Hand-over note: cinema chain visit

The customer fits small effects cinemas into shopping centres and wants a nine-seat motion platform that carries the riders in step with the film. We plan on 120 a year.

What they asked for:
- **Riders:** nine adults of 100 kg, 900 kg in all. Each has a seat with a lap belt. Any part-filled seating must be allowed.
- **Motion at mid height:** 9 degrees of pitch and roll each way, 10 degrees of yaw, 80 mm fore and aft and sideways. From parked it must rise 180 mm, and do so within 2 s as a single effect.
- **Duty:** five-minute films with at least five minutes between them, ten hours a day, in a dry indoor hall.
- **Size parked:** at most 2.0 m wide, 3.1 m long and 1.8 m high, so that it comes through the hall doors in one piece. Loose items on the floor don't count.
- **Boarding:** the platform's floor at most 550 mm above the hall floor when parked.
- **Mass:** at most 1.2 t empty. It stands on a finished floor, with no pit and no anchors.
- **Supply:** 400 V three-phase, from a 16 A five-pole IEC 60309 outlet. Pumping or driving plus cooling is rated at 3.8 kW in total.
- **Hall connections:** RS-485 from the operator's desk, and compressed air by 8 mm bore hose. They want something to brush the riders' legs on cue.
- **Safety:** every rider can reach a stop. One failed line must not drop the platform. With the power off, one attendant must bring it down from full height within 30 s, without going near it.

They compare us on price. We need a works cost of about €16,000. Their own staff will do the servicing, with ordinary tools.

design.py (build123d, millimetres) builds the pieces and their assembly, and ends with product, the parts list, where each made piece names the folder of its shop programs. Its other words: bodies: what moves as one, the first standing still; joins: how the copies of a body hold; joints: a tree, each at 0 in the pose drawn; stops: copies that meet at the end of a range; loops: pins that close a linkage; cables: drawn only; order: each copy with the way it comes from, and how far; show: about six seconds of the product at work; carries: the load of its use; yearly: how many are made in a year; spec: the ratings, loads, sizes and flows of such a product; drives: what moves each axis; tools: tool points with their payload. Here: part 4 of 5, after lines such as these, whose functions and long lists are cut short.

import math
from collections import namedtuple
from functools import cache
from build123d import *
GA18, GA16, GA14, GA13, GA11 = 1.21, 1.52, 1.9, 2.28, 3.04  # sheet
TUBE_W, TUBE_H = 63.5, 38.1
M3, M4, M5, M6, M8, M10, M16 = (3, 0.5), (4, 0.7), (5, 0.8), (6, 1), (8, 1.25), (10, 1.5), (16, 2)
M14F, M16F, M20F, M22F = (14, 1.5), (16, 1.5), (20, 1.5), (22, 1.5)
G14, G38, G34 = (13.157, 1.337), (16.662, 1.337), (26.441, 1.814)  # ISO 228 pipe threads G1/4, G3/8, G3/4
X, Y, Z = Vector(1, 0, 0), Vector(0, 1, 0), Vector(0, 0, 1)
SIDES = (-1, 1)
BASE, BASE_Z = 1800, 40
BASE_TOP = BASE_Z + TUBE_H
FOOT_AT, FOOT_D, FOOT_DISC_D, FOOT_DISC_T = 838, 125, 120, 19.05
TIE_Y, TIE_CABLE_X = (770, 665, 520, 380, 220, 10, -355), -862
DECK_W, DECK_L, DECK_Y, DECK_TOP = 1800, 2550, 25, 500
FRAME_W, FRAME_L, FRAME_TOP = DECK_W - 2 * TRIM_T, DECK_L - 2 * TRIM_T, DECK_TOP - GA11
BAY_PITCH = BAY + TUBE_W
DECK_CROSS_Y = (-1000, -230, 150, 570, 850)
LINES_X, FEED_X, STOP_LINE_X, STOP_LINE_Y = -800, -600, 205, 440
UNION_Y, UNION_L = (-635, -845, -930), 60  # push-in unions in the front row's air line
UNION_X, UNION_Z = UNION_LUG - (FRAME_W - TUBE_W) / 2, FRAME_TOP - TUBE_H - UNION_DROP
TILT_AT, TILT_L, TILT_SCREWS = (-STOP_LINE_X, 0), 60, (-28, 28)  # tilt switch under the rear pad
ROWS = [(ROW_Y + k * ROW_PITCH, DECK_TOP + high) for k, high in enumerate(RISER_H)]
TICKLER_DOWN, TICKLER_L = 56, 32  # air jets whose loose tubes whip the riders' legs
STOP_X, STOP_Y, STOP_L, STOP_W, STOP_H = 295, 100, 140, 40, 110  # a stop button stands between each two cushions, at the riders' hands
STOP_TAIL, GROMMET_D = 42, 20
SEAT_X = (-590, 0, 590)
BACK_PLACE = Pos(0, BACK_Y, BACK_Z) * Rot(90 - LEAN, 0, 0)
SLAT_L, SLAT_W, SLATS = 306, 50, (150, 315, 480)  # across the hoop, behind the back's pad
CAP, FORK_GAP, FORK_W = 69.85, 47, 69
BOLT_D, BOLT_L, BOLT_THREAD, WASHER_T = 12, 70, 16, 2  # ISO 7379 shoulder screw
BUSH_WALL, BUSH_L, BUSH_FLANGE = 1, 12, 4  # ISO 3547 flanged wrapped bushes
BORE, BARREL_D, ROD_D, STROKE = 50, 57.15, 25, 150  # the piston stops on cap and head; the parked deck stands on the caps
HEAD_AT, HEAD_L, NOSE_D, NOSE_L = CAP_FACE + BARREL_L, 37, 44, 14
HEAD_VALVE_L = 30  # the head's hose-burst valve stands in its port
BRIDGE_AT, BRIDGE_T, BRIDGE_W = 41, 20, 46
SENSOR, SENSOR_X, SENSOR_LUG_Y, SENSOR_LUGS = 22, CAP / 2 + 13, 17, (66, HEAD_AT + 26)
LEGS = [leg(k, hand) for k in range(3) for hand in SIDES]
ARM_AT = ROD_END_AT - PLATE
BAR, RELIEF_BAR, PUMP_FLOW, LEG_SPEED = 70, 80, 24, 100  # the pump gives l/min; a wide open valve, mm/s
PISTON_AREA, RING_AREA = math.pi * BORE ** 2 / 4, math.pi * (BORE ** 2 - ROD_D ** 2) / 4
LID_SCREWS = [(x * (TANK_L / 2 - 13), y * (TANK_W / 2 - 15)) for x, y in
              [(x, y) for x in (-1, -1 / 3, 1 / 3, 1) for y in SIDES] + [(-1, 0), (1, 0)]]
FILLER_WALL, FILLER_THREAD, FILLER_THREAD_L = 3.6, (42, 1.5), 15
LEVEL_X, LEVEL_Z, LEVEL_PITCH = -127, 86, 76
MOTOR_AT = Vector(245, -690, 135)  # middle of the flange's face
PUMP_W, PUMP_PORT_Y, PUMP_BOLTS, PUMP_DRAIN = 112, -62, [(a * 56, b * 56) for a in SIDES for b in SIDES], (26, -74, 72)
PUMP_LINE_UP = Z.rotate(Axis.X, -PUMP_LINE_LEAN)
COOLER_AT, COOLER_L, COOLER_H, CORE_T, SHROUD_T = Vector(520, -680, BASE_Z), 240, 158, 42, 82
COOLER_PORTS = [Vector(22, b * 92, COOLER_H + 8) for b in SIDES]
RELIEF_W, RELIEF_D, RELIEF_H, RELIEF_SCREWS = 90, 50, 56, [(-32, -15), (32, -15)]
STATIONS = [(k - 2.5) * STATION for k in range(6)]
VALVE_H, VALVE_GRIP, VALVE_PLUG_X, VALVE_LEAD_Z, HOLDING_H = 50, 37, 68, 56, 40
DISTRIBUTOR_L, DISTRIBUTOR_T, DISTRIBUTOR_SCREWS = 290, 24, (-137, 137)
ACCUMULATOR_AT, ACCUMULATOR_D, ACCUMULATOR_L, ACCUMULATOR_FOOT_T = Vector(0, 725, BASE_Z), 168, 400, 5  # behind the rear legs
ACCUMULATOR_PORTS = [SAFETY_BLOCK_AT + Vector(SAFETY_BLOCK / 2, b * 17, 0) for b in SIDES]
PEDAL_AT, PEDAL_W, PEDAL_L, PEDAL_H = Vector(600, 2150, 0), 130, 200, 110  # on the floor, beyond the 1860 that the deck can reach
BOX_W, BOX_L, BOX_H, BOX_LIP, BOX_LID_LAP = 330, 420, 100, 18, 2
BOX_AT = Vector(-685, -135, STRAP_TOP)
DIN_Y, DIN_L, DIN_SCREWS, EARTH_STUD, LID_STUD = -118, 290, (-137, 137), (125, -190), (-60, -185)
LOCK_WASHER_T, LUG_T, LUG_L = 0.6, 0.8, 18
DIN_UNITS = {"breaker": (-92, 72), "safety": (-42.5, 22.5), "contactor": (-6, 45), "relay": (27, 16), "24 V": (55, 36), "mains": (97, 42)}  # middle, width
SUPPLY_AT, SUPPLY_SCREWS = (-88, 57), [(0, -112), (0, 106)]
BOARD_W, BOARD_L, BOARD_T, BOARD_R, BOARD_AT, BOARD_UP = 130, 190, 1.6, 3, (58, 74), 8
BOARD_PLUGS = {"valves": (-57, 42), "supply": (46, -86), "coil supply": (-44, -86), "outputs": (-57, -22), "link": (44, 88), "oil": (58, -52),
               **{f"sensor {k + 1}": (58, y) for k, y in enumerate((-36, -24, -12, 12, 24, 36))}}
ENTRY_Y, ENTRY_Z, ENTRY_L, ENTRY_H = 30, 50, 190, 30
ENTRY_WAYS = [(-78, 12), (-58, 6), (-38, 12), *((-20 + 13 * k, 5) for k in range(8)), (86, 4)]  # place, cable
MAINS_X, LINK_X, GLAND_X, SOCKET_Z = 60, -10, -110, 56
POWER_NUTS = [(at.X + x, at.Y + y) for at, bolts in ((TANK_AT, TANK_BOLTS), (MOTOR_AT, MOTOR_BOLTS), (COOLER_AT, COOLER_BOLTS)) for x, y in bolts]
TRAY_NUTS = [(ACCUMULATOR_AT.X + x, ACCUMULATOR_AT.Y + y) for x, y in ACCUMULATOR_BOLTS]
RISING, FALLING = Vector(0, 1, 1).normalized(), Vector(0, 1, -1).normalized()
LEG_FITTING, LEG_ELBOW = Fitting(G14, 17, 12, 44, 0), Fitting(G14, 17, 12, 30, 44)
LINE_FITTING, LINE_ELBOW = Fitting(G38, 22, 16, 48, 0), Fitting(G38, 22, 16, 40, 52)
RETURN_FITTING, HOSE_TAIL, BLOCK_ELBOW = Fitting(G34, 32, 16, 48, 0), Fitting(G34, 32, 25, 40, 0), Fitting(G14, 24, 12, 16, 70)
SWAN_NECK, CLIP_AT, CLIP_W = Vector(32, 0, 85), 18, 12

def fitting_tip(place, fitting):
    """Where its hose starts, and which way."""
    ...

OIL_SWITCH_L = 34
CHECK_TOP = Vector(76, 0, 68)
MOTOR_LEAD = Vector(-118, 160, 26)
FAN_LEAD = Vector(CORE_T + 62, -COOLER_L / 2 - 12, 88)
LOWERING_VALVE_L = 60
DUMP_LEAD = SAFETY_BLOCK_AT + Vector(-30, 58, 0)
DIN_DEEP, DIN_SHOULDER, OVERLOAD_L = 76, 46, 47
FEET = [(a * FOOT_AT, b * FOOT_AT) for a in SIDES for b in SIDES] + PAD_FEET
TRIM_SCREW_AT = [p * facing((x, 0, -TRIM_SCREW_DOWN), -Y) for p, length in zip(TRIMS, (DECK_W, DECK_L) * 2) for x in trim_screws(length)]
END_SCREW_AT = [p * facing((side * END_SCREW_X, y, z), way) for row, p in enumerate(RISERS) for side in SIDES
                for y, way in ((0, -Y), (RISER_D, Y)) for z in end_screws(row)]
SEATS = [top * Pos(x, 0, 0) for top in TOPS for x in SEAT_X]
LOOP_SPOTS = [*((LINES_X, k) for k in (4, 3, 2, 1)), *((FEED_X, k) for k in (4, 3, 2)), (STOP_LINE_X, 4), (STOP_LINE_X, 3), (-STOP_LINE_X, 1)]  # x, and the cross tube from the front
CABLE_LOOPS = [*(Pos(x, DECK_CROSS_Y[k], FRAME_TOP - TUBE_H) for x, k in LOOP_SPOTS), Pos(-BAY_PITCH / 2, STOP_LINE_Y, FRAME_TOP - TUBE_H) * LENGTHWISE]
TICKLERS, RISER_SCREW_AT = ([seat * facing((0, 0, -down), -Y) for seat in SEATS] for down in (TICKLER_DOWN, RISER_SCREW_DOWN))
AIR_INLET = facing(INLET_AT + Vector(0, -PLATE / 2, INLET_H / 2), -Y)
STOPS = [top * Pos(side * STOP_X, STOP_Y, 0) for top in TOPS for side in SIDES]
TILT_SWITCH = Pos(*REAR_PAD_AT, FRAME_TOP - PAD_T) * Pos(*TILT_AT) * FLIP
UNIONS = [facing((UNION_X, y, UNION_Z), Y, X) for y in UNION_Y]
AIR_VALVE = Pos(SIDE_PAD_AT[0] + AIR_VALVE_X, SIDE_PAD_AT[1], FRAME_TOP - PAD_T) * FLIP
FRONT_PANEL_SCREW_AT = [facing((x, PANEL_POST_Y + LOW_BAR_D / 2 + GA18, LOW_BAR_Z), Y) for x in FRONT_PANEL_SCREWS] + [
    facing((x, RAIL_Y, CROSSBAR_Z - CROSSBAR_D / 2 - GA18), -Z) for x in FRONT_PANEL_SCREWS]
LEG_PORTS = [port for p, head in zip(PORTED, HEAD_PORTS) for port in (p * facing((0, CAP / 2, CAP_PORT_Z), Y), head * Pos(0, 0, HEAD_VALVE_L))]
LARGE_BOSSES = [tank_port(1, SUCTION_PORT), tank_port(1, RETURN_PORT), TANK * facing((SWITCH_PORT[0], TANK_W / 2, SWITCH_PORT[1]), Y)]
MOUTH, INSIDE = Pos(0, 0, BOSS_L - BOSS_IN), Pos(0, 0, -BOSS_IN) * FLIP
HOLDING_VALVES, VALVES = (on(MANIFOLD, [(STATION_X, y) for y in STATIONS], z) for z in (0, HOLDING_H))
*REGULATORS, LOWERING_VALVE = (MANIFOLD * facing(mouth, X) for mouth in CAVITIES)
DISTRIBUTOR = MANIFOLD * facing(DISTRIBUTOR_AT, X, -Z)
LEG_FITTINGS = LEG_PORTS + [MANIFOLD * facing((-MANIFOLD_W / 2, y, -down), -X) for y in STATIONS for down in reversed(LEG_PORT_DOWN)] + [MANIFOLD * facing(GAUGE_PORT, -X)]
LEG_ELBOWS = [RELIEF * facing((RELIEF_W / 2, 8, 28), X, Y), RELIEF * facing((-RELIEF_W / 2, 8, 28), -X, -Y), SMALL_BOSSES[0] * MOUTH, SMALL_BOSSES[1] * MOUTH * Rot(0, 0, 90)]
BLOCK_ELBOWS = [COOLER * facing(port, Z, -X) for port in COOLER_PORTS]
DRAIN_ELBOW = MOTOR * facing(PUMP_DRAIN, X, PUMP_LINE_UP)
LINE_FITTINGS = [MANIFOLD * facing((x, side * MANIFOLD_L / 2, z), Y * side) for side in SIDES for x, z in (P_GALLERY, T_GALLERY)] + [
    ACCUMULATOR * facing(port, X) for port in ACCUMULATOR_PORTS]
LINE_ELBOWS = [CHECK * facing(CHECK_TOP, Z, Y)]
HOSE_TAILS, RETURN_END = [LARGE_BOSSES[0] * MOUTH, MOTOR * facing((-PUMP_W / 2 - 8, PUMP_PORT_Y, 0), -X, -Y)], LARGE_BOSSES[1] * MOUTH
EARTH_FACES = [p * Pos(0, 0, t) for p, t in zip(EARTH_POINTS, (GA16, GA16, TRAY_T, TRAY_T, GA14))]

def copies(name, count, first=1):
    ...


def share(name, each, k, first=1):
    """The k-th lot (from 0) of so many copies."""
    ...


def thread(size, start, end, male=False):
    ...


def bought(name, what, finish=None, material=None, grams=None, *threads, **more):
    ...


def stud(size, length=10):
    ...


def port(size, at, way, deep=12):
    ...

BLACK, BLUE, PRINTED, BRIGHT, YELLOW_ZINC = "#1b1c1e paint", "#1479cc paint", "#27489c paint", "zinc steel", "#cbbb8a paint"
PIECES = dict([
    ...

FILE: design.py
    bought("Standoff", "STANDOFF M3x8"), bought("Barrel O-ring", "ORING 46x2.5", material="rubber NBR"), bought("Piston O-ring", "ORING 16x2", material="rubber NBR"),
    bought("Link socket", "circular socket M16 x 1.5, 8 poles, keyed", "nickel", "brass", 20, stud((16, 1.5), 12)),
    bought("Gland", "cable gland M16 x 1.5 for 10 mm cable", "grey plastic", "PA6", 7, stud((16, 1.5), 12)),
    bought("Shoulder screw", "ISO 7379 shoulder screw 12 x 70 M10, 12.9, zinc flake ISO 10683, shoulder ground", "zinc flake steel", "alloy steel 42CrMo4", 86, thread(M10, (0, 0, -BOLT_L), (0, 0, -BOLT_L - BOLT_THREAD), True)),
    bought("Bolt bush", "flanged wrapped bronze bush, PTFE-lined, 12 x 14 x 12", "bronze", "phosphor bronze", 5),
    bought("Pin bush", "flanged wrapped bronze bush, PTFE-lined, 18 x 20 x 12", "bronze", "phosphor bronze", 8),
    bought("Swivel bush", "wrapped bronze bush, PTFE-lined, 20 x 23 x 15", "bronze", "phosphor bronze", 12),
    # A cage between two loose washers, drawn as one ring that stays with the rod
    bought("Thrust bearing", "needle thrust bearing AXK 2035 with two AS washers, 20 x 35 x 4, greased", "steel", "bearing steel 100Cr6", 15),
    bought("Guide bush", "bronze bush 25 C8 x 35 r6 x 16", "bronze", "phosphor bronze", 66),
    bought("Rod seal", "U-cup rod seal 25 x 33 x 6, 250 bar", "blue plastic", "rubber NBR", 2), bought("Wiper", "steel-cased wiper seal 25 x 33 x 5", "blue plastic", "rubber NBR", 3),
    bought("Piston seal", "double-acting piston seal 50 x 40 x 7.2, 250 bar", "black rubber", "rubber NBR", 5),
    bought("Guide band", "PTFE-bronze guide strip 9.7 x 1.5, cut for a 50 bore", "#7a5a30 plastic", "PTFE", 7, flexible=True),
    bought("Hose-burst valve", "hose-burst valve cartridge M20 x 1.5 with its O-rings, shuts at 20 l/min, 210 bar", "blackened steel", "steel", 110, stud(M20F, 12)),
    bought("Head burst valve", "in-line hose-burst valve G1/4, shuts at 16 l/min, 210 bar", "blackened steel", "steel", 60, stud(G14), port(G14, Z * HEAD_VALVE_L, -Z)),
    bought("Sensor body", "linear potentiometer 5 kohm, 175 mm stroke", "black paint", "aluminium", 230), bought("Sensor slider", "linear potentiometer 5 kohm, 175 mm stroke", "stainless steel", "stainless steel 304", 60,
                                                                                                                   thread(M5, (SENSOR_X, 0, ARM_AT), (SENSOR_X, 0, ARM_AT + 12), True)),
    bought("Rubber foot", "machine foot 125 mm, steel-cored, with M16 stud, 10 kN", "black rubber", "steel", 700, thread(M16, (0, 0, BASE_Z - FOOT_DISC_T), (0, 0, BASE_Z - 1), True)),
    bought("Cable tie", "cable tie 7.6 x 300", "white plastic", "PA6", 3, flexible=True), bought("Rail tie", "cable tie 7.6 x 250", "white plastic", "PA6", 3, flexible=True),
    bought("Air fitting", "air nozzle with bulkhead thread M14 x 1.5 and a tee for 8 mm tube", "#5b8fe0 plastic", "brass", 22, stud(M14F, 18)),
    bought("Air inlet", "quick coupling with bulkhead thread M14 x 1.5 and a crimped tail for 8 x 14 hose", "nickel", "brass", 30, stud(M14F, 18)),
    bought("Air valve", "3/2 solenoid air valve 24 V 3 W, with three push-in outlets", "aluminium", "aluminium", 190),
    bought("Stop button", "emergency stop button 22 mm, two break contacts, 24 V 3 A", "red plastic", "PA6", 70, stud(M22F, 14)),
    bought("Stop button nut", "ring nut M22 x 1.5", "black plastic", "PA6", 3, port(M22F, (0, 0, 0), Z, 6)),
    bought("Tilt switch", "two-channel safety tilt switch 24 V, gyro-compensated, opens at 12 degrees, with through terminals", "yellow plastic", "aluminium", 200),
    bought("Grommet", "rubber grommet 14 x 20 for 2 mm sheet", "black rubber", "rubber EPDM", 2), bought("Air union", "push-in union for 8 mm tube", "#5b8fe0 plastic", "PA6", 12),
    bought("Lap belt", "two-point lap belt, 48 mm webbing 1300 long, with buckle and self-locking retractor", "black fabric", "fabric", 750),
    bought("Filler cap", "breather cap M42 x 1.5", BRIGHT, "steel", 70, stud(FILLER_THREAD)),
    bought("Level gauge", "oil level gauge with thermometer, 76 mm centres", "#dfe3e0 paint", "aluminium", 150,
           *(thread(M10, (0, side * LEVEL_PITCH / 2, 0), (0, side * LEVEL_PITCH / 2, -12), True) for side in SIDES)),
    bought("Strainer", "low-profile suction strainer on a G3/4 swivel elbow, pleated 100 mesh, 40 l/min", BRIGHT, "stainless steel 304", 380, stud(G34)),
    bought("Return filter", "in-tank return filter G3/4, 25 micron, 80 l/min, with bypass", "#d8c9a0 paint", "steel", 380, stud(G34)),
    bought("Drop pipe", "swivel standpipe elbow G1/4 with 12 mm tube", BRIGHT, "steel", 55, stud(G14)),
    bought("Oil switch", "oil level and temperature switch G3/4, opens when dry or at 60 C, 24 V", "brass", "brass", 130, stud(G34)),
    bought("Drain plug", "hexagon plug G1/4", BRIGHT, "steel", 22, stud(G14)), bought("Gallery plug", "hexagon plug G3/8", BRIGHT, "steel", 34, stud(G38)),
    bought("Motor", "pump motor 380 V three-phase 3700 W, 1430 rpm, hollow shaft", "#4d565a paint", "cast iron", 40000, *(port(M10, (x, 0, z), Y, 14) for x, z in PUMP_BOLTS)),
    bought("Pump", f"variable vane pump 17 cm3, {PUMP_FLOW} l/min, pressure-compensated at {BAR} bar", "#66766a paint", "cast iron", 9000, port(G34, (-PUMP_W / 2 - 8, PUMP_PORT_Y, 0), X, 14),
           port(G38, (PUMP_W / 2 + 8, PUMP_PORT_Y, 0), -X, 14), port(G14, PUMP_DRAIN, -X)),
    bought("Check valve", "angle check valve G3/8, 40 l/min", YELLOW_ZINC, "steel", 360, thread(G38, (0, 0, 0), (-10, 0, 0), True), port(G38, CHECK_TOP, -Z)),
    bought("Cooler core", "oil radiator, 20 l/min, 20 bar", "#9aa0ac paint", "aluminium", 1900, *(port(G14, p, -Z) for p in COOLER_PORTS)),
    bought("Cooler fan", "axial fan in its shroud, 230 V 38 W", BLUE, "steel", 2100),
    bought("Relief valve", f"relief valve G1/4, set to {RELIEF_BAR} bar", "#c9c9c4 paint", "steel", 1800,
           port(G14, (RELIEF_W / 2, 8, 28), -X), port(G14, (-RELIEF_W / 2, 8, 28), X), port(G14, (0, -RELIEF_D / 2, 34), Y)),
    bought("Pressure gauge", "pressure gauge 63 mm, 160 bar, G1/4 at the back", "stainless steel", "stainless steel 304", 210, stud(G14)),
    bought("Solenoid valve", "4/3 proportional solenoid valve ISO 4401-03, 12 l/min, A and B to T when centred, 24 V 0.9 A, with O-rings", "#3a3d40 paint", "cast iron", 1900),
    bought("Holding valve", "double counterbalance sandwich valve ISO 4401-03, leak-free seats, set to 70 bar, pilot ratio 3, with O-rings", "#3a3d40 paint", "steel", 1300),
    bought("Lowering regulator", "pressure-compensated flow regulator cartridge M14 x 1.5 with check valve, 1 l/min, with its O-rings", BRIGHT, "steel", 45, stud(M14F)),
    bought("Lowering valve", "cable-operated 2/2 poppet cartridge M14 x 1.5, shut by its spring, with its O-rings", BRIGHT, "steel", 110, stud(M14F)),
    bought("Lowering pedal", "hooded foot pedal with spring return and 2.5 m Bowden cable", "yellow paint", "aluminium", 1100),
    bought("Accumulator", "bladder accumulator 6 l, 45 bar of nitrogen, with clamps and a safety block: relief valve, and dump valve 24 V 18 W that is open without power", BLACK, "steel", 15000,
           *(port(G38, p, -X) for p in ACCUMULATOR_PORTS)),
    bought("Valve distributor", "junction box with terminals for 12 coils, 24 V 10 A", "black plastic", "PA6", 260),
    # Each is an adapter with a captive seal, and the swivel nut and ferrule that go on it, drawn as one
    bought("Hose end", "crimped hose end G1/4, straight", YELLOW_ZINC, "steel", 60, stud(G14)), bought("Hose elbow", "crimped hose end G1/4, 90 degrees", YELLOW_ZINC, "steel", 75, stud(G14)),
    bought("Line end", "crimped hose end G3/8, straight", YELLOW_ZINC, "steel", 100, stud(G38)), bought("Line elbow", "crimped hose end G3/8, 90 degrees", YELLOW_ZINC, "steel", 130, stud(G38)),
    bought("Large hose end", "crimped hose end G3/8 on a G3/4 reducing adapter, straight", BRIGHT, "steel", 170, stud(G34)),
    bought("Block elbow", "block elbow G1/4 with crimped hose end", "brass", "brass", 150, stud(G14)), bought("Drain elbow", "elbow G1/4 with crimped hose end, 90 degrees", YELLOW_ZINC, "steel", 120, stud(G14)),
    bought("Hose tail", "barbed hose tail G3/4 for 20 x 25 suction hose", BRIGHT, "steel", 90, stud(G34)), bought("Hose clip", "worm-drive hose clip 20 to 32", "stainless steel", "stainless steel 304", 16),
    bought("Power supply", "power supply 230 V to 24 V 14.6 A, with fan and mounting tabs", "aluminium", "aluminium", 760), bought("DIN rail", "top-hat rail 35 x 7.5", BRIGHT, "steel", 95),
    bought("Breaker", "residual-current circuit breaker 400 V 16 A 30 mA, four poles", "#e4e4e0 plastic", "PA6", 380),
    bought("Contactor", "motor starter 400 V 9 A with overload relay, coil 24 V", "#55585c plastic", "PA6", 480),
    bought("Safety relay", "two-channel safety relay 24 V", "yellow plastic", "PA6", 180), bought("Valve relay", "force-guided relay 24 V 10 A", "#2f6fb5 plastic", "PA6", 80),
    bought("Mains terminals", "terminal strip 400 V with four earth ways and a 4 A fuse", "grey plastic", "PA6", 70),
    bought("Control terminals", "terminal strip 24 V, 6 ways, with an 8 A fuse", "grey plastic", "PA6", 60),
    bought("Entry plate", "membrane cable entry plate with strain relief, 12 ways", "grey plastic", "PA6", 60),
    bought("Mains inlet", "IEC 60309 inlet 400 V 16 A, five poles", "red plastic", "PA6", 170, stud((32, 1.5), 16)),
    bought("Mains inlet nut", "back nut M32 x 1.5", "grey plastic", "PA6", 6, port((32, 1.5), (0, 0, 0), Z, 6)),
])

# ---------------------------------------------------------------- what moves, and what holds
ROW_NAMES = ("Front", "Middle", "Rear")
SEAT_COUNT, TRIM_COUNT, END_COUNT, PANEL_COUNT = map(len, (SEATS, TRIM_SCREW_AT, END_SCREW_AT, FRONT_PANEL_SCREW_AT))
ON_DECK = {
    "Deck end rail": 2, "Deck side rail": 2, "Deck stringer": 2, "Deck cross tube": 15, "Side pad": 2, "Rear pad": 1, "Floor sheet": 2, "End trim": 2, "Side trim": 2,
    "Cable loop": len(CABLE_LOOPS), "Trim screw": TRIM_COUNT, "Seat bearer": 6, "End bearer": 6, "Tapping screw": END_COUNT + PANEL_COUNT, "Arm hoop": 6, "Back rail": 3, "Stay": 6, "Air valve": 1,
    "Air union": len(UNION_Y), "Tilt switch": 1, **dict.fromkeys(("Stop pedestal", "Grommet", "Stop button", "Stop button nut"), len(STOPS)),
    "Rail shoe": 4, "Rail gusset": 2, "Front rail": 1, "Crossbar": 1, "Panel post": 2, "Low bar": 1, "Front panel": 1, "Shoe screw": 8, "Rivet nut": 8,
    **{f"{row} {name}": count for row in ROW_NAMES for name, count in (("post", 8), ("hood", 1), ("end panel", 2))},
    **{name: SEAT_COUNT * count for name, count in (("Air fitting", 1), ("Air fitting nut", 1), ("Seat pan", 1), ("Seat frame", 1), ("Cushion core", 1), ("Cushion pad", 1),
                                                   ("Back core", 1), ("Back pad", 1), ("Left bezel", 2), ("Right bezel", 2), ("Lap belt", 1), ("Belt screw", 2), ("Seat screw", 4),
                                                   ("Weld nut", 4), ("Belt nut", 2), ("Back slat", len(SLATS)), ("Bolster wing", 2), ("Packer", 1), ("Riser screw", 1))}}
EARTHING = ("Earth stud", "Earth lock washer", "Earth lug", "Earth nut")
BODIES = {"base": ["Base rail-1"],
          "deck": [c for name, count in ON_DECK.items() for c in copies(name, count)] + copies("Foot fork", 6, 7) + copies("Fork screw", 24, 25)
          + copies("Bolt bush", 12, 13) + copies("Small screw", 2, 13) + copies("Small screw", 2 + len(UNIONS), 21) + [f"{name}-5" for name in EARTHING]}
JOINTS, LOOPS, DRIVES, END_STOPS, JOINS = [], [], [], [], []


def join(how, one, *others):
    JOINS.extend([one, other, how] for other in others)


def bushes(name, k, end):
    """The pair in a fork at the lower (0) or upper (1) end of leg k."""
    return share(name, 2, k + 6 * end)


for k, g in enumerate(LEGS):
    n = k + 1
    for end, cross in enumerate(("lower cross", "upper cross")):
        BODIES[f"{cross} {n}"] = [f"{name}-{n + 6 * end}" for name in ("Cross block", "Cross pin", "Set screw", "Shoulder screw", "Joint washer", "Joint nut")]
    BODIES[f"cylinder {n}"] = [f"{name}-{n}" for name in ("Cylinder cap", "Hose-burst valve", "Barrel", "Barrel O-ring", "Cylinder head", "Head burst valve", "Guide bush", "Rod seal", "Wiper", "Sensor body")] + [
        f"Barrel O-ring-{n + 6}", *share("Tie rod", 4, k), *share("Tie rod nut", 4, k), *share("Small screw", 2, k), *share("Hose end", 2, k), *bushes("Pin bush", k, 0)]
    BODIES[f"rod {n}"] = [f"{name}-{n}" for name in ("Piston rod", "Piston", "Piston O-ring", "Piston seal", "Guide band", "Piston nut", "Sensor arm", "Rod end", "Thrust bearing",
                                                     "Retainer", "Retainer screw", "Sensor slider", "Small nut")] + [f"Thrust bearing-{n + 6}"]
    BODIES[f"rod fork {n}"] = [f"Rod fork-{n}", f"Swivel bush-{n}", *bushes("Pin bush", k, 1)]
    chain = [("base", f"lower cross {n}", f"lower tilt {n}", g.low, g.across), (f"lower cross {n}", f"cylinder {n}", f"lower lean {n}", g.low, g.up),
             (f"cylinder {n}", f"rod {n}", f"leg {n}", g.low + g.along * HEAD_AT, g.along), (f"rod {n}", f"rod fork {n}", f"swivel {n}", g.high - g.along * (BRIDGE_AT + BRIDGE_T / 2), g.along),
             (f"rod fork {n}", f"upper cross {n}", f"upper lean {n}", g.high, g.up), (f"upper cross {n}", "deck", f"upper tilt {n}", g.high, g.across)]
    # The hinges have no range of their own here: the six strokes set them, within 30 degrees of tilt and 22 of lean, and none turns all round
    for fixed, moving, name, at, axis in chain[:5 + (k == 0)]:
        kind = {"type": "slide", "range": [0, STROKE]} if name == f"leg {n}" else {"type": "hinge"}
        JOINTS.append({"name": name, "on": fixed, "moves": moving, "at": list(at), "axis": list(axis), **kind})
    if k:  # the bolt in the two bushes of the deck's fork closes the loop
        LOOPS += [{"between": [f"upper cross {n}", "deck"], "at": list(g.high + g.across * side * (FORK_W + FORK_GAP) / 4), "axis": list(g.across)} for side in SIDES]
    END_STOPS += [{"joint": f"leg {n}", "at": at, "between": [f"Piston-{n}", f"Cylinder {end}-{n}"]} for at, end in ((0, "cap"), (STROKE, "head"))]
    # These are the pushes; a leg pulls with three quarters of them. The pump keeps two legs at that speed, and with the accumulator all six for 125 of their stroke.
    # The brake is the oil that the holding valve locks in on both sides of the piston, or the burst valve at the port whose hose fails
    DRIVES.append({"joint": f"leg {n}", "by": [f"Barrel-{n}", f"Piston-{n}"], "rated": round(PISTON_AREA * BAR / 10, -2), "peak": round(PISTON_AREA * RELIEF_BAR / 10, -2),
                   "speed": LEG_SPEED, "brake": True})
    for end, fork in enumerate((f"Cylinder cap-{n}", f"Rod fork-{n}")):
        join("press", fork, *bushes("Pin bush", k, end))
        join("press", f"Foot fork-{n + 6 * end}", *bushes("Bolt bush", k, end))
    join("press", f"Rod fork-{n}", f"Swivel bush-{n}")
    join("press", f"Cylinder head-{n}", f"Guide bush-{n}", f"Wiper-{n}")

# Welds are MIG fillets, stitched along sheets, or flush butts at mitres, pads and the floor's seam; the nuts are projection welded.
for k in range(4):
    join("weld", f"Base rail-{k + 1}", f"Base rail-{(k + 1) % 4 + 1}")
    join("weld", f"Foot disc-{k + 1}", f"Base rail-{(1, 3)[k % 2]}", f"Base rail-{(4, 2)[k // 2]}")
for k, rail in enumerate(("Base rail-4", "Base rail-2")):
    join("weld", f"Base stringer-{k + 1}", "Base rail-1", "Base rail-3", *copies("Base cross tube", 5), *share("Base tie", 3, k), "Power plate-1", "Drip tray-1")
    join("weld", rail, *share("Base tie", 3, k))
    join("weld", f"Base pad-{k + 2}", "Base cross tube-4", "Base cross tube-5")
    join("weld", f"Foot disc-{k + 6}", "Base cross tube-4", "Base cross tube-5")
    join("weld", f"Strap-{k + 1}", "Base rail-4", "Base stringer-1")
    join("weld", f"Strap-{k + 3}", *copies("Base cross tube", 3))
    join("weld", f"Deck end rail-{k + 1}", *copies("Deck side rail", 2), *copies("Deck stringer", 2))
    side_rail = f"Deck side rail-{2 - k}"
    join("weld", f"Deck stringer-{k + 1}", *copies("Deck cross tube", 10, 1 + 5 * k), "Rear pad-1")
    join("weld", side_rail, *share("Deck cross tube", 5, 2 * k))
    join("weld", f"Side pad-{k + 1}", side_rail, f"Deck stringer-{k + 1}", *copies("Deck cross tube", 2, 2 + 10 * k))
    join("weld", f"Floor sheet-{k + 1}", side_rail, f"Deck stringer-{k + 1}", *copies("Deck end rail", 2), *copies("Deck cross tube", 10, 1 + 5 * k))
    join("weld", f"Panel post-{k + 1}", f"Rail shoe-{k + 3}", "Crossbar-1", "Low bar-1")
    join("weld", f"Rail gusset-{k + 1}", f"Rail shoe-{k + 1}", "Front rail-1")
    join("clamp", f"Hose clip-{k + 1}", f"Hose tail-{k + 1}")
join("weld", "Base pad-1", "Base cross tube-1", "Base cross tube-2")
join("weld", "Foot disc-5", "Base cross tube-1", "Base cross tube-2")
TRAY_NUT_COPIES = copies("Weld nut", len(TRAY_NUTS), 4 * SEAT_COUNT + len(POWER_NUTS) + 1)
join("weld", "Drip tray-1", "Base cross tube-5", *TRAY_NUT_COPIES)
join("weld", "Power plate-1", "Base rail-1", "Base cross tube-1", "Relief shelf-1", *copies("Weld nut", len(POWER_NUTS), 4 * SEAT_COUNT + 1))
join("weld", "Rear pad-1", *copies("Deck cross tube", 2, 9))
join("weld", "Floor sheet-1", "Floor sheet-2")
for n, tube in enumerate([*(f"Deck cross tube-{k + 6 + 5 * round(x / BAY_PITCH)}" for x, k in LOOP_SPOTS), "Deck stringer-1"], 1):
    join("weld", tube, f"Cable loop-{n}")
for k, rail in enumerate(("Deck side rail-2", "Deck side rail-1", "Deck end rail-1", "Deck end rail-1")):
    join("crimp", rail, *share("Rivet nut", 2, k))
join("weld", "Base rail-3", "Drip tray-1", "Inlet lug-1")
join("tie", "Base rail-4", *copies("Cable tie", 5), *copies("Rail tie", 2))
join("weld", "Front rail-1", "Rail shoe-1", "Rail shoe-2", "Crossbar-1")
for k, row in enumerate(ROW_NAMES):
    for post in range(8):
        bearer = f"Seat bearer-{2 * k + post // 2 + 1}" if post < 4 else f"End bearer-{2 * k + post % 2 + 1}"
        join("weld", f"{row} post-{post + 1}", f"Floor sheet-{post % 2 + 1}", bearer)
    for n in (2 * k + 1, 2 * k + 2):
        join("weld", f"End bearer-{n}", *share("Seat bearer", 2, k), f"Arm hoop-{n}")
    join("weld", f"{row} hood-1", *copies("Floor sheet", 2), *share("End bearer", 2, k), *share("Stay", 2, k), *share("Stop pedestal", 2, k))
    join("weld", f"Seat bearer-{2 * k + 1}", *share("Packer", len(SEAT_X), k))
    join("weld", f"Back rail-{k + 1}", *share("Arm hoop", 2, k), *share("Stay", 2, k))
for k in range(SEAT_COUNT):
    n = k + 1
    join("weld", f"Seat pan-{n}", f"Seat frame-{n}", *share("Weld nut", 4, k), *share("Belt nut", 2, k))
    join("weld", f"Seat frame-{n}", *share("Back slat", len(SLATS), k), *share("Bolster wing", 2, k))
    join("glue", f"Cushion core-{n}", f"Seat pan-{n}", f"Cushion pad-{n}")
    join("overmould", f"Back core-{n}", f"Seat frame-{n}", *share("Bolster wing", 2, k), *share("Back slat", len(SLATS), k))
    join("glue", f"Back core-{n}", f"Back pad-{n}")
    join("glue", f"Back pad-{n}", f"Left bezel-{2 * n - 1}", f"Right bezel-{2 * n - 1}")
    join("glue", f"Back core-{n}", f"Left bezel-{2 * n}", f"Right bezel-{2 * n}")
join("weld", "Tank shell-1", "Tank left end-1", "Tank right end-1", "Tank baffle-1", "Tank rim-1", "Filler neck-1", "Large boss-3")
join("weld", "Tank right end-1", "Tank rim-1", *copies("Large boss", 2), *copies("Small boss", 2))
join("weld", "Tank left end-1", "Tank rim-1", "Small boss-3", "Tank tab-1")
join("weld", "Tank lid-1", "Lid handle-1")
join("press", "Control box-1", *copies("Clinch nut", 4), *copies("Clinch stud", 4), "Earth stud-1", *copies("Standoff", 6))
for n, sheet in enumerate(("Box lid-1", "Drip tray-1", "Drip tray-1", "Rear hood-1"), 2):
    join("press", sheet, f"Earth stud-{n}")
DIN_COPIES = ["Breaker-1", "Contactor-1", "Safety relay-1", "Valve relay-1", "Control terminals-1", "Mains terminals-1"]
join("snap", "DIN rail-1", *DIN_COPIES)


# ---------------------------------------------------------------- order of assembly
def put(names, way=Z, travel=150, **more):
    return {"put": [names] if isinstance(names, str) else list(names), "from": list(way), "travel": travel, **more}


def put_by(names, *moves):
    """Round a corner: the moves lead from its place outward."""
    return {"put": list(names), "path": [list(move) for move in moves]}


def singly(names, way=Z, travel=150):
    return [put(name, way, travel) for name in names]


def axial(names, places, travel=60, sign=1):
    """Each along the Z of its place; those that point one way go in together."""
    ways = {}
    for name, place in zip(names, places):
        way = ((place * Pos(Z)).position - place.position) * sign
        ways.setdefault(tuple(round(v, 6) + 0 for v in way), []).append(name)
    return [put(lot, way, travel) for way, lot in ways.items()]


def unit(name, steps, way=Z, travel=300):
    """Built aside, then put in as one."""
    return [{"group": name, "steps": steps}, put("@" + name, way, travel)]


def bush_steps(name, k, end, across, out):
    """Each is brought in between the cheeks, and drawn into its seat from there."""
    return [put_by([bush], across * -side * (BUSH_L + 2), out * 40) for bush, side in zip(bushes(name, k, end), SIDES)]


def bolt_steps(k, end):
    n, inward = k + 6 * end + 1, LEGS[k].across * LEGS[k].hand
    return [put(f"Shoulder screw-{n}", inward, BOLT_L + BOLT_THREAD), put(f"Joint washer-{n}", -inward, 20), put(f"Joint nut-{n}", -inward, 20)]


def earth_steps(n, way, travel=30):
    return singly([f"{name}-{n}" for name in EARTHING[1:]], way, travel)


def leg_steps(k):
    g, n = LEGS[k], k + 1
    w, inward = g.along, g.across * g.hand
    piston = [put(f"Piston-{n}", w), put(f"Piston O-ring-{n}", w, 20), put(f"Piston seal-{n}", -w, 30), put(f"Guide band-{n}", w, 30, in_place="wound"),
              put(f"Piston rod-{n}", w, 80), put(f"Piston nut-{n}", -w, 40)]
    head = [put(f"Cylinder head-{n}", w), put(f"Rod seal-{n}", -w, 70), put(f"Guide bush-{n}", -w, 60), put(f"Wiper-{n}", w, 20), put(f"Barrel O-ring-{n + 6}", -w, 20)]
    fork = [put(f"Rod fork-{n}", w), put(f"Swivel bush-{n}", -w, 40), *bush_steps("Pin bush", k, 1, g.up, w)]
    return [put(f"Cylinder cap-{n}", w), *bush_steps("Pin bush", k, 0, g.up, -w), put(f"Hose-burst valve-{n}", -inward, 60), put(f"Barrel O-ring-{n}", w, 20), put(f"Barrel-{n}", w, 40),
            *unit(f"piston {n}", piston, w, 280), *unit(f"head {n}", head, w, 120), put(share("Tie rod", 4, k), w, 320), put(share("Tie rod nut", 4, k), w, 30),
            put([f"Sensor body-{n}", f"Sensor slider-{n}"], g.up, 40), put(share("Small screw", 2, k), g.up, 30), put(f"Sensor arm-{n}", w, 40), put(f"Rod end-{n}", w, 40), put(f"Small nut-{n}", w, 20),
            put(f"Thrust bearing-{n}", w, 40), *unit(f"fork {n}", fork, w, 40), put(f"Thrust bearing-{n + 6}", w, 70), put(f"Retainer-{n}", w, 70), put(f"Retainer screw-{n}", w, 80),
            put(f"Head burst valve-{n}", inward, 30), put(share("Hose end", 2, k), inward, 30), put(f"Cross block-{n}", -w, 50), put(f"Cross block-{n + 6}", w, 50),
            put([f"Cross pin-{n}", f"Cross pin-{n + 6}"], g.up, 80), put([f"Set screw-{n}", f"Set screw-{n + 6}"], g.across, 30)]


def fork_steps(k, end):
    """A foot fork with its bushes, on the base (end 0) or under the deck (end 1)."""
    way, n = (Z, -Z)[end], k + 6 * end + 1
    return [*unit(f"foot fork {n}", [put(f"Foot fork-{n}", way), *bush_steps("Bolt bush", k, end, LEGS[k].across * way.Z, way)], way, 100), put(share("Fork screw", 4, n - 1), way, 40)]


def seat_steps(k):
    n, ahead = k + 1, (BACK_PLACE * Pos(Z)).position - BACK_PLACE.position
    return [put(f"Seat pan-{n}"), put(share("Weld nut", 4, k), Z, 20), put(f"Belt nut-{2 * n - 1}", X, 20), put(f"Belt nut-{2 * n}", -X, 20),
            put(f"Seat frame-{n}"), put(share("Back slat", len(SLATS), k), ahead, 30), put(f"Bolster wing-{2 * n - 1}", -X, 30), put(f"Bolster wing-{2 * n}", X, 30),
            put(f"Back core-{n}", -ahead, 220, in_place="poured"), *(put_by([f"Cushion {name}-{n}"], Z * 30, Y * -150, Z * 150) for name in ("core", "pad")), put_by([f"Lap belt-{n}"], Z * 40 - Y * 40, Z * 100),
            put(f"Belt screw-{2 * n - 1}", -X, 30), put(f"Belt screw-{2 * n}", X, 30), put(f"Back pad-{n}", ahead, 200),
            put([f"Left bezel-{2 * n - 1}", f"Right bezel-{2 * n - 1}"], ahead, 70), put([f"Left bezel-{2 * n}", f"Right bezel-{2 * n}"], -ahead, 70)]


def riser_steps(k):
    row = ROW_NAMES[k]
    hood = unit("rear hood", [put("Rear hood-1"), put("Earth stud-5", Y, 20)], Z, 620) if row == "Rear" else [put(f"{row} hood-1", Z, 620)]
    return [put(copies(f"{row} post", 8)), put(share("End bearer", 2, k)), put(share("Seat bearer", 2, k)), put(share("Packer", len(SEAT_X), k), -Y, 20),
            put(share("Arm hoop", 2, k)), *hood, put(share("Stop pedestal", 2, k)), put(share("Stay", 2, k)), put(f"Back rail-{k + 1}", RISING + Z)]


BASE_STEPS = [
    *singly(copies("Base rail", 4)), put(copies("Base stringer", 2)), put(copies("Base cross tube", 5)), put(copies("Base tie", 6)), put(copies("Base pad", 3)), put(copies("Strap", 4)),
    put("Inlet lug-1"), put(copies("Foot disc", len(FEET)), -Z, 40), *unit("power plate", [put("Power plate-1"), put(copies("Weld nut", len(POWER_NUTS), 4 * SEAT_COUNT + 1), -Z, 20)], -Z, 40),
    *unit("drip tray", [put("Drip tray-1"), put(copies("Earth stud", 2, 3) + TRAY_NUT_COPIES, -Z, 20)], -Z, 40), put("Relief shelf-1"), put(copies("Rubber foot", len(FEET)), -Z, 40), *earth_steps(3, Z), *earth_steps(4, Z)]
TANK_STEPS = [
    put("Tank shell-1"), put("Tank baffle-1"), put("Tank left end-1", -X), put("Tank right end-1", X), put([*copies("Large boss", 2), *copies("Small boss", 2)], X, 30),
    put(["Small boss-3", "Tank tab-1"], -X, 30), put("Large boss-3", Y, 30), put("Filler neck-1", Z - Y, 60), put("Tank rim-1"), put("Level gauge-1", -Y, 30), put_by(copies("Level gauge nut", 2), Y * 50, Z * 150),
    put_by(["Strainer-1"], X * -40, Y * 45, Z * 150), put_by(copies("Drop pipe", 2), X * -40, Z * 160), put_by(["Return filter-1"], X * -40, Z * 160),
    put("Drain plug-1", -X, 20), put("Oil switch-1", Y, 100), put("Tank gasket-1"), *unit("tank lid", [put("Tank lid-1"), put("Lid handle-1")]),
    put(copies("Seal washer", len(LID_SCREWS)), Z, 10), put(copies("Lid screw", len(LID_SCREWS)), Z, 30), put("Filler cap-1", Z - Y, 30),
    put(["Hose tail-1", "Large hose end-1", "Hose elbow-3", "Hose elbow-4"], X, 20), put("Hose clip-1", X, 30)]
PUMP_STEPS = [put("Motor-1"), put("Pump-1", -Y, 60), put(copies("Pump screw", 4), -Y, 40), put("Hose tail-2", -X, 20), put("Hose clip-2", -X, 30),
              put("Drain elbow-1", X, 20), put("Check valve-1", X, 20), put("Line elbow-1", PUMP_LINE_UP, 20)]
RELIEF_STEPS = [put("Relief valve-1"), put("Pressure gauge-1", -Y, 20), put("Hose elbow-1", X, 20), put("Hose elbow-2", -X, 20)]
MANIFOLD_STEPS = [
    put("Manifold-1"), put("Manifold plate-1", -Z, 30), put(copies("Manifold screw", 4), -Z, 30), put("Gallery plug-1", -Y, 20), put("Gallery plug-2", Y, 20),
    put(copies("Line end", 2), -Y, 20), put(copies("Line end", 2, 3), Y, 20)]
BOX_STEPS = [
    put("Control box-1"), *(put_by(share("Clinch nut", 2, k), Z * -10, X * -30 * side, Z * 30) for k, side in enumerate(SIDES)), put([*copies("Clinch stud", 4), "Earth stud-1", *copies("Standoff", 6)], -Z, 20), put("Entry plate-1", X, 20),
    put(copies("Tapping screw", 2, END_COUNT + PANEL_COUNT + 1), X, 30), put(["Mains inlet-1", "Link socket-1", "Gland-1"], Y, 30), put_by(["Mains inlet nut-1", *copies("Gland nut", 2)], Y * -25, Z * 90)]
BOX_FILL = [
    put("Power supply-1", Z, 120), put("Valve controller-1", Z, 120), put(copies("Board screw", 6), Z, 20),
    *unit("rail", [put("DIN rail-1"), *singly(DIN_COPIES, Z, 20)], Z, 120), put(copies("Small nut", 4, 7), Z, 120),
    *earth_steps(1, Z, 120), put("Box gasket-1"), *unit("box lid", [put("Box lid-1"), put("Earth stud-2", Z, 20), *earth_steps(2, -Z)]), put(copies("Small screw", 4, 17), Z, 20)]
RAIL_STEPS = [put("Front rail-1"), put("Crossbar-1", -Z, 450), put(copies("Panel post", 2), -Y, 60), put("Low bar-1", -Z, 90), put(copies("Rail shoe", 4), -Z, 30), put(copies("Rail gusset", 2), Y, 40),
              put("Front panel-1", Y - Z * 0.05, 200), *axial(copies("Tapping screw", PANEL_COUNT, END_COUNT + 1), FRONT_PANEL_SCREW_AT, 20)]

DECK_STEPS = [
    *singly([*copies("Deck end rail", 2), *copies("Deck side rail", 2)]), put(copies("Deck stringer", 2)), put(copies("Deck cross tube", 15)), put([*copies("Side pad", 2), "Rear pad-1"]),
    put(copies("Cable loop", len(CABLE_LOOPS)), -Z, 30), *singly(copies("Floor sheet", 2)), *(step for k in range(3) for step in riser_steps(k)), put(copies("Rivet nut", 8), Z, 30), *earth_steps(5, -Y),
    *(put(name, way, 40) for name, way in (("End trim-1", -Y), ("Side trim-1", X), ("End trim-2", Y), ("Side trim-2", -X))), *axial(copies("Trim screw", TRIM_COUNT), TRIM_SCREW_AT, 20),
    put(copies("Air fitting", SEAT_COUNT), -Y, 30), put_by(copies("Air fitting nut", SEAT_COUNT), Y * 200, Z * -400), put(copies("Riser screw", SEAT_COUNT), -Y, 20),
    put(copies("Grommet", len(STOPS)), Z, 20), put(copies("Stop button", len(STOPS)), Z, 60), put_by(copies("Stop button nut", len(STOPS)), Z * -50, X * 50),
    *(put([f"{row} end panel-{k + 1}" for row in ROW_NAMES], X * side, 40) for k, side in enumerate(SIDES)), *axial(copies("Tapping screw", END_COUNT), END_SCREW_AT, 20),
    *(step for k in reversed(range(SEAT_COUNT)) for step in (*unit(f"seat {k + 1}", seat_steps(k), Z - Y * 0.2, 900), put(share("Seat screw", 4, k), -Z, 450))),
    *unit("front rail", RAIL_STEPS, Z, 100), put(copies("Shoe screw", 8), Z, 40), put(["Air valve-1", "Tilt switch-1", *copies("Air union", len(UNION_Y))], -Z, 80),
    put(copies("Small screw", 2, 13) + copies("Small screw", 2 + len(UNIONS), 21), -Z, 20),
    *(step for k in range(6) for step in fork_steps(k, 1))]
ORDER = [
    *unit("base frame", BASE_STEPS), *(step for k in range(6) for step in fork_steps(k, 0)),
    *unit("tank", TANK_STEPS), put([*copies("Mounting screw", 4), "Tab screw-1"], Z, 300), *unit("pump", PUMP_STEPS), put(copies("Motor screw", 4), Z, 30),
    *singly(["Cooler core-1", "Cooler fan-1"], Z, 300), put(copies("Mounting screw", 4, 5), Z, 300), put(copies("Block elbow", 2), Z, 80),
    put("Accumulator-1", Z, 300), put(copies("Mounting screw", 4, 9), Z, 300), put(copies("Line end", 2, 5), X, 20),
    {"group": "relief", "steps": RELIEF_STEPS}, put_by(["@relief"], Y * 8, Z * 300), put(copies("Relief screw", 2), Z, 75), put_by(copies("Relief nut", 2), Z * -15, Y * -60),
    *unit("manifold", MANIFOLD_STEPS, Z, 60), put(copies("Manifold screw", 4, 5), Z, 20),
    put(copies("Hose end", 13, 13), -X, 20), put(copies("Holding valve", 6), Z, 40), put(copies("Solenoid valve", 6), Z, 40), put(copies("Valve screw", 24), Z, 100),
    put([*copies("Lowering regulator", 6), "Lowering valve-1"], X, 50), put("Lowering pedal-1"), put("Valve distributor-1", X, 40), put(copies("Small screw", 2, 15), X, 40),
    *unit("control box", BOX_STEPS), put(copies("Strap screw", 4), Z, 20), *BOX_FILL, put("Air inlet-1", -Y, 30), put(f"Air fitting nut-{SEAT_COUNT + 1}", Y, 25),
    put([*copies("Cable tie", 5), *copies("Rail tie", 2)], Z, 20, in_place="tied"),
    # Each leg lies in a cradle of the assembly stand, drawn in to its stop, until the deck is bolted to it
    *(step for k, g in enumerate(LEGS) for step in (*unit(f"leg {k + 1}", leg_steps(k), g.along, 150), *bolt_steps(k, 0))),
    *unit("deck", DECK_STEPS, Z, 200), *(step for k in range(6) for step in bolt_steps(k, 1))]


# ---------------------------------------------------------------- hoses and cables
def run(d, finish, *stations):
    """Stations are (body, point) or (body, point, direction); without one, the line runs smoothly through."""
    points = [Vector(s[1]) for s in stations]
    ways = [Vector(s[2]) if len(s) > 2 else (points[k + 1] - points[k]).normalized() + (points[k] - points[k - 1]).normalized() for k, s in enumerate(stations)]
    return {"d": d, "finish": finish, "through": [[s[0], list(p), list(way.normalized())] for s, p, way in zip(stations, points, ways)]}


def leaves(place, fitting, body="base"):
    return body, *fitting_tip(place, fitting)


def enters(place, fitting, body="base"):
    tip, way = fitting_tip(place, fitting)
    return body, tip, -way


def via(*points, body="base"):
    return [(body, p) for p in points]


def along(way, *points, body="base"):
    return [(body, p, way) for p in points]


def in_box(x, y, z, way=None):
    return ("base", BOX_AT + Vector(x, y, z)) + ((way,) if way else ())


def through_entry(k):
    """Across the base to the control box, and in through the k-th way of its entry plate."""
    y = ENTRY_Y + ENTRY_WAYS[k][0]
    return [in_box(BOX_W / 2 + 150, y, 4, -X), in_box(BOX_W / 2 + 14, y, ENTRY_Z, -X), in_box(BOX_W / 2 - 6, y, ENTRY_Z, -X)]


def at_unit(name, way, side=1, x=0, z=30):
    """At the rear (1) or front (-1) terminals of a unit on the rail."""
    return in_box(DIN_UNITS[name][0] + x, DIN_Y + side * DIN_DEEP / 2, z, Y * side * way)


def on_unit(name, way, x):
    """At a rear terminal that is wired from above."""
    return in_box(DIN_UNITS[name][0] + x, DIN_Y + DIN_DEEP / 2 - 3, GA16 + DIN_SHOULDER, Z * way)


def at_supply(way, x):
    return in_box(SUPPLY_AT[0] + x, SUPPLY_AT[1] - 94, GA16 + 30, Z * way)


def at_board(connector, way):
    x, y = BOARD_PLUGS[connector]
    return in_box(BOARD_AT[0] + x, BOARD_AT[1] + y, BOARD_UP + BOARD_T + 6, Z * way)


def at_lug(n, way, body="base"):
    sleeve = EARTH_FACES[n - 1] * Pos(0, LUG_L, LOCK_WASHER_T + 3)
    return body, sleeve.position, ((sleeve * Pos(Y)).position - sleeve.position) * way


def at_distributor(y):
    return "base", (DISTRIBUTOR * Pos(0, y, DISTRIBUTOR_T)).position, -X


BRAID, HOSE, WIRE, WHITE, ORANGE, EARTH = "#8c8c88 plastic", "black rubber", "#26262a plastic", "#e6e6e2 plastic", "#f0512a plastic", "#8fbf2a plastic"
OUT, IN = 1, -1
STATION_LEGS = (1, 0, 5, 4, 3, 2)  # the leg that each valve feeds, from the front
# The bows that give each valve's two hoses their slack. They only shape the hoses of the parked deck, which lie loose and slide as the legs swing
BOWS = [
    (((130, 0, 120), (30, -50, 150)), ((120, -30, 150), (130, -20, 270))),
    (((80, 50, 240), (-80, -40, 190)), ((50, 90, 180), (-160, 50, 260))),
    (((10, 260, 120), (-240, 440, 260)), ((0, 120, 110), (-130, 270, 200))),
    (((-10, 60, 270), (-230, 230, 130)), ((-100, 120, 170), (-70, 390, 150))),
    (((140, 150, 130), (190, 330, 140)), ((20, 150, 110), (-10, 360, 180))),
    (((170, 140, 160), (240, 310, 170)), ((200, 90, 150), (200, 150, 310)))]


def leg_hose(station, end):
    """From a valve's port B (end 0) to the cap, or from A (end 1) to the head."""
    k = STATION_LEGS[station]
    start, port = leaves(LEG_FITTINGS[12 + 2 * station + end], LEG_FITTING), enters(LEG_PORTS[2 * k + end], LEG_FITTING, f"cylinder {k + 1}")
    return run(LEG_FITTING.hose, BRAID, start, *via((235, -115 + 26 * station + 13 * end, 110 + 25 * end), *BOWS[station][end]), port)


def sensor_cable(k):
    g = LEGS[k]
    inward = g.across * g.hand
    start = g.low + g.along * 120 + g.up * SENSOR_X + inward * SENSOR / 2
    down = start + inward * 150
    entry = through_entry(5 + k)
    low = Vector(down.X, down.Y, entry[0][1].Z + 8)
    return run(5, WIRE, (f"cylinder {k + 1}", start, inward), ("base", low, (entry[0][1] - low).normalized() + inward), *entry, at_board(f"sensor {k + 1}", IN))


def coil_lead(station, side):
    """From a coil's plug down past the right coil's override pin, to the distributor; the left one's passes between the plugs."""
    aside = math.copysign(1, STATIONS[station]) * (10 if side > 0 else -18)
    top = [(VALVE_PLUG_X + 14, aside)] if side > 0 else [(14 - VALVE_PLUG_X, 0), (VALVE_PLUG_X - 24, aside), (VALVE_PLUG_X + 14, aside)]
    over, down = ([(VALVES[station] * Pos(p)).position for p in lot] for lot in ([(*p, VALVE_LEAD_Z) for p in top], [(114, aside, z) for z in (24, -70)]))
    return run(6, WIRE, *along(X, *over), *along(-Z, *down), at_distributor(STATIONS[station] + aside))


def tickler_tail(k, way):
    return "deck", (TICKLERS[k] * Pos(0, 0, -18)).position, Y * way


def tickler_link(k):
    """From one leg tickler to the next in its row, behind the posts."""
    a, b = tickler_tail(k, OUT), tickler_tail(k + 1, IN)
    return run(8, ORANGE, a, ("deck", a[1] + Vector(70, 70, 0), X), ("deck", b[1] + Vector(-70, 70, 0), X), b)


def at_air_valve(x, y, z, way):
    return "deck", (AIR_VALVE * Pos(x, y, z)).position, way


UNDER = FRAME_TOP - TUBE_H - 9  # lines that run under the deck's tubes
TIED = BASE_TOP + 5.2


def hairpin(up):
    """The slack that the air hose and the stop button's cable lay out behind the base."""
    return [("base", Vector(p) + Z * up, way) for p, way in (((-310, 1055, 138), X), ((-235, 980, 150), -Y), ((-310, 905, 146), -X), ((-620, 925, 100), -X))]


def up_to_deck(aside, x):
    """The bow from there to the deck, and in through its rearmost loop, where the line is tied."""
    bow = [Vector(p) + (X + Z) * aside for p in ((-760, 945, 100), (-835, 1030, 150), (-890, 1120, 250), (-885, 1140, 380))]
    return [*via(*bow[:3]), *via(bow[3], body="deck"), *along(-Y, (x, 1000, UNDER), (x, DECK_CROSS_Y[4] - TUBE_W / 2, UNDER), body="deck")]


def at_tilt_switch(x, side, way):
    """At its front (-1) or rear (1) end."""
    at = TILT_SWITCH.position
    return "deck", (at.X + x, at.Y + side * TILT_L / 2, UNDER), Y * side * way


def at_stop(k, way):
    """At a stop button's contacts, and under its grommet."""
    foot = STOPS[k].position - Y * 3.2 * way
    return along(-Z * way, foot + Z * (STOP_H - STOP_TAIL), foot - Z * 6, body="deck")[::way]


def stop_link(k, to):
    """From one stop button to the next: across inside the riser, or under the deck to the row ahead."""
    a, b = STOPS[k].position, STOPS[to].position
    side = math.copysign(1, a.X)
    if k // 2 == to // 2:
        between = along(-X * side, a + Vector(-side * 45, 0, -42), b + Vector(side * 45, 0, -42), body="deck")
    else:
        x = side * STOP_LINE_X
        between = [("deck", (x, a.Y - 45, DECK_TOP + 5), -Z), *along(-Y, (x, a.Y - 100, UNDER), (x, b.Y + 200, UNDER), body="deck"), ("deck", (x + side * 25, b.Y + 75, DECK_TOP + 20))]
    return run(6, WIRE, *at_stop(k, OUT), *between, *at_stop(to, IN))


def whip(k):
    tip = (TICKLERS[k] * Pos(0, 0, TICKLER_L - 6)).position
    return run(6, HOSE, ("deck", tip, -Y), ("deck", tip - Y * 10, -Y), ("deck", tip + Vector(30, -75, -26), X - Y - Z * 0.4))


HOSES = [
    *(leg_hose(station, end) for station in range(6) for end in range(2)),
    run(HOSE_TAIL.hose, "#c9ccc8 plastic", leaves(HOSE_TAILS[0], HOSE_TAIL), enters(HOSE_TAILS[1], HOSE_TAIL)),  # suction
    run(16, HOSE, leaves(LINE_ELBOWS[0], LINE_ELBOW), enters(LINE_FITTINGS[0], LINE_FITTING)),  # pressure
    run(16, WHITE, leaves(LINE_FITTINGS[1], LINE_FITTING), *via((470, -550, 75), (430, -690, 58), (330, -775, 54), (170, -775, 54)), *along(Y, (76, -650, 90)), enters(RETURN_END, RETURN_FITTING)),  # return
    run(12, HOSE, ("base", (DRAIN_ELBOW * Pos(SWAN_NECK)).position, X), enters(BLOCK_ELBOWS[0], BLOCK_ELBOW)),  # pump's case drain to the cooler
    run(12, HOSE, leaves(BLOCK_ELBOWS[1], BLOCK_ELBOW), *via((350, -500, 252)), *along(-X, (55, -479, 272)), enters(LEG_ELBOWS[3], LEG_ELBOW)),  # cooler to tank
    run(12, HOSE, leaves(LEG_FITTINGS[24], LEG_FITTING), *along(-X, (215, -318, 128)), enters(LEG_ELBOWS[0], LEG_ELBOW)),  # to the relief valve
    run(12, HOSE, leaves(LEG_ELBOWS[1], LEG_ELBOW), enters(LEG_ELBOWS[2], LEG_ELBOW)),  # relief valve to tank
    *(run(16, HOSE, leaves(LINE_FITTINGS[2 + k], LINE_FITTING), *along(Y, (x, 260, 108), (x, 570, 108)), enters(LINE_FITTINGS[4 + k], LINE_FITTING))
      for k, x in enumerate((625, 650))),  # to the accumulator, and back from its dump valve
    run(14, ORANGE, ("base", (AIR_INLET * Pos(0, 0, -18)).position, Y), *hairpin(0), *up_to_deck(0, LINES_X - 16),
        *along(-Y, (LINES_X - 16, DECK_CROSS_Y[3], UNDER), (LINES_X + 18, DECK_CROSS_Y[2], UNDER), body="deck"), at_air_valve(0, -36, 18, -Y)),  # air for the ticklers, from the hall's compressor
    run(8, ORANGE, at_air_valve(0, 36, 18, -Y), *along(-Y, (LINES_X + 10, DECK_CROSS_Y[1] + TUBE_W / 2, UNDER), body="deck"),
        *along(-Y, (UNION_X, UNION_Y[0] + UNION_L, UNION_Z), (UNION_X, UNION_Y[-1] - UNION_L, UNION_Z), body="deck"), ("deck", (-780, -1060, UNION_Z), X),
        ("deck", (-690, -790, UNION_Z), Y), ("deck", (-640, -715, 495), X + Z), tickler_tail(0, IN)),
    *(run(8, ORANGE, at_air_valve(14, y, 18, X), *along(Y, *((x, y, UNDER) for y in (60, ROWS[row][0] + 175)), body="deck"),
          ("deck", (x, ROWS[row][0] + 260, ROWS[row][1] - 150), Z), tickler_tail(3 * row, IN)) for row, y, x in ((1, 16, FEED_X + 18), (2, 0, FEED_X + 6))),
    *(tickler_link(3 * row + k) for row in range(3) for k in range(2)), *(whip(k) for k in range(SEAT_COUNT))]

# With the power off, the attendant lowers the deck from outside its reach, by holding the pedal down. Its cable opens the lowering valve, and all caps drain at once,
# each through its own regulator at 8 mm/s whatever its load. A leg that hangs in tension, with only the front row taken, follows when those riders have stepped off.
PEDAL_CABLE = run(6, WIRE, ("base", (LOWERING_VALVE * Pos(0, 0, LOWERING_VALVE_L)).position, X), *along(Y, (770, 90, 100), (712, 400, BASE_TOP + 3.5), (700, BASE / 2, BASE_TOP + 3.5), (680, 1150, 3.5)),
                  ("base", PEDAL_AT + Vector(0, -200, 3.5), Y), ("base", PEDAL_AT + Z * 20, Y))

# Supply rails
#   400 V three-phase, 9 A: mains inlet > breaker (16 A) > starter (its overload set to 8.2 A) > motor (3.7 kW), by 4 x 2.5 mm2.
#   230 V, 2 A: breaker > mains terminals (4 A fuse) > 24 V supply and cooler fan (38 W).
#   24 V, 7.5 A of 14.6: supply > control terminals (8 A fuse) > safety relay, and valve controller (J1), which makes its own 5 V.
#   24 V for the coils, 6.4 A: J1 > contact of the valve relay (J2) > twelve valve coils (0.9 A each, one a valve at a time), dump valve, starter and air valve.
#   Earth: a core of every mains cable, a wire from the mains terminals to a stud each in the box, its lid and the base, and one from a second stud on the base to the deck's.
# Each coil has a transistor on the controller, whose pulse width sets and ramps the leg's speed, and is reached by the 13-core cable and the distributor.
# Each length sensor has a 3-core cable to an input; a broken core reads outside the stroke, and that, the oil switch or the processor's watchdog turns all outputs off.
# Two more outputs (J4) lead over the control terminals to the coils of starter and dump valve and, by two cores of the stop circuit's cable, to the air valve.
# The tilt switch, the deck's six stop buttons and the desk's (link socket) are in series on both channels of the safety relay, which drops the starter and the valve relay:
# the pump stands, the accumulator empties into the tank, the valves centre, and the holding valves lock the legs.
# The operator's desk is a cabinet of its own, on RS-485; it and the fence that keeps onlookers from under the deck belong to the hall.
# Each run is one cable with all its cores, and wires that join the same two units are drawn as one
WIRING = [
    *(sensor_cable(k) for k in range(6)),
    run(12, WIRE, ("base", MOTOR_AT + MOTOR_LEAD, Y), *via((118, -450, 205), (45, -385, 195), (0, -305, 135), (-60, -180, 100)), *through_entry(0),
        in_box(DIN_UNITS["contactor"][0] + DIN_UNITS["contactor"][1] / 2, ENTRY_Y + ENTRY_WAYS[0][0], ENTRY_Z, -X)),
    run(6, WHITE, *along(-Z, COOLER_AT + FAN_LEAD, COOLER_AT + FAN_LEAD - Z * 10), *along(-X, (520, -818, 46), (150, -812, 46)), *along(Y, (62, -720, 46), (62, -480, 46), (40, -385, 100), (10, -260, 100)), *via((-70, -160, 100)),
        *through_entry(1), at_unit("mains", IN, x=8, z=24)),
    run(12, WIRE, ("base", (DISTRIBUTOR * Pos(0, DISTRIBUTOR_L / 2, DISTRIBUTOR_T / 2)).position, Y), ("base", (637, -10, 100), Y - Z * 0.3), *along(-X, (540, 60, 62), (100, 30, 47)), *via((-40, 5, 82), (-200, -105, 104)), *through_entry(2),
        in_box(70, 10, 64), in_box(20, 75, 72), at_board("valves", IN)),
    *(coil_lead(station, side) for station in range(6) for side in SIDES),
    run(5, WIRE, ("base", (LARGE_BOSSES[2] * MOUTH * Pos(0, 0, OIL_SWITCH_L)).position, Y), ("base", (-400, -200, 112), Y), *through_entry(3)[1:], at_board("oil", IN)),
    run(5, WIRE, ("base", ACCUMULATOR_AT + DUMP_LEAD, -X), *along(-X, (170, 850, TIED), (-170, 850, TIED)), *along(-Y, (-260, 740, TIED), (-260, 60, TIED)), *through_entry(4),
        in_box(100, -20, 56), at_unit("24 V", IN, 1, 2, 42)),  # dump valve
    run(10, WIRE, in_box(MAINS_X, BOX_L / 2 - 16, SOCKET_Z, -Y), in_box(0, 125, 86), in_box(-100, 10, 70), at_unit("breaker", IN, x=-12, z=40)),
    run(6, WIRE, at_unit("breaker", OUT, -1, 0), in_box(-54, DIN_Y - 74, 30, X), at_unit("contactor", IN, -1, -10)),
    run(5, WIRE, at_unit("breaker", OUT, -1, -24, 40), in_box(-60, DIN_Y - 80, 56, X), in_box(50, DIN_Y - 80, 56, X), at_unit("mains", IN, -1, 0, 40)),
    run(5, WIRE, on_unit("mains", OUT, -12), in_box(40, -58, 82, -X), in_box(-15, -42, 82, -X), at_supply(IN, 40)),
    run(5, WIRE, at_supply(OUT, 24), in_box(-20, -60, 90, X), in_box(20, -72, 90, X), on_unit("24 V", IN, 0)),
    run(4, WIRE, at_unit("24 V", OUT, 1, 12, 36), in_box(93, -34, 39.5, X + Y * 1.7), at_board("supply", IN)),
    run(4, WIRE, at_unit("relay", OUT, z=38), in_box(22, -36, 39.5, Y - X * 0.3), at_board("coil supply", IN)),
    run(3, WIRE, at_unit("24 V", OUT, -1, 0, 18), in_box(10, DIN_Y - 66, 14, -X), at_unit("safety", IN, -1, 7, 18)),
    run(3, WIRE, at_unit("safety", OUT, -1, 7, 38), in_box(-4, DIN_Y - 68, 42, X), at_unit("relay", IN, -1, 0, 38)),
    run(3, WIRE, at_unit("safety", OUT, -1, -6, 44), in_box(-20, DIN_Y - 62, 50, X), at_unit("contactor", IN, -1, 14, 44)),
    run(3, WIRE, at_unit("24 V", OUT, 1, -8, 34), in_box(20, 20, 42), at_board("outputs", IN)),
    run(6, WIRE, in_box(LINK_X, BOX_L / 2 - 12, SOCKET_Z, -Y), in_box(25, 165, 44, X), in_box(70, 162, 46, X), at_board("link", IN)),
    run(4, WIRE, in_box(LINK_X, BOX_L / 2 - 12, SOCKET_Z, -Y), in_box(-26, 60, 56), at_unit("safety", IN, x=7, z=40)),
    run(10, WHITE, at_unit("safety", OUT, x=-6, z=40), in_box(-58, 0, 46), in_box(GLAND_X, BOX_L / 2 - 20, SOCKET_Z, Y), in_box(GLAND_X, BOX_L / 2 + 28, SOCKET_Z, Y),
        ("base", (TIE_CABLE_X, TIE_Y[4] - 10, TIED), Y), ("base", (TIE_CABLE_X, TIE_Y[0] + 10, TIED), Y), *along(X, (-780, 868, TIED), (-640, 868, TIED + 4)), *via((-480, 925, 165)), *hairpin(13), *up_to_deck(13, LINES_X),
        *along(-Y, (LINES_X, DECK_CROSS_Y[3] - TUBE_W / 2, UNDER), body="deck"),
        *along(X, (-700, STOP_LINE_Y - 6, UNDER), (-BAY_PITCH / 2, STOP_LINE_Y - 6, UNDER), body="deck"), ("deck", (8 - STOP_LINE_X, STOP_LINE_Y + 90, UNDER), Y), at_tilt_switch(8, -1, IN)),
    run(6, WIRE, at_tilt_switch(0, 1, OUT), ("deck", (-STOP_LINE_X, ROWS[2][0] + 10, UNDER), Y), ("deck", (-STOP_LINE_X - 10, ROWS[2][0] + 80, DECK_TOP + 30)), *at_stop(4, IN)),
    *(stop_link(k, to) for k, to in ((4, 5), (5, 3), (3, 2), (2, 0), (0, 1))),
    run(5, WIRE, at_tilt_switch(-10, -1, OUT), ("deck", (-10 - STOP_LINE_X, STOP_LINE_Y + 90, UNDER), -Y), *along(-X, (-BAY_PITCH / 2, STOP_LINE_Y + 12, UNDER), (-400, STOP_LINE_Y + 12, UNDER), body="deck"),
        *via((-590, 360, UNDER - 14), body="deck"), *along(-Y, (FEED_X - 16, DECK_CROSS_Y[2], UNDER), body="deck"), at_air_valve(0, -34, 46, -Y))]
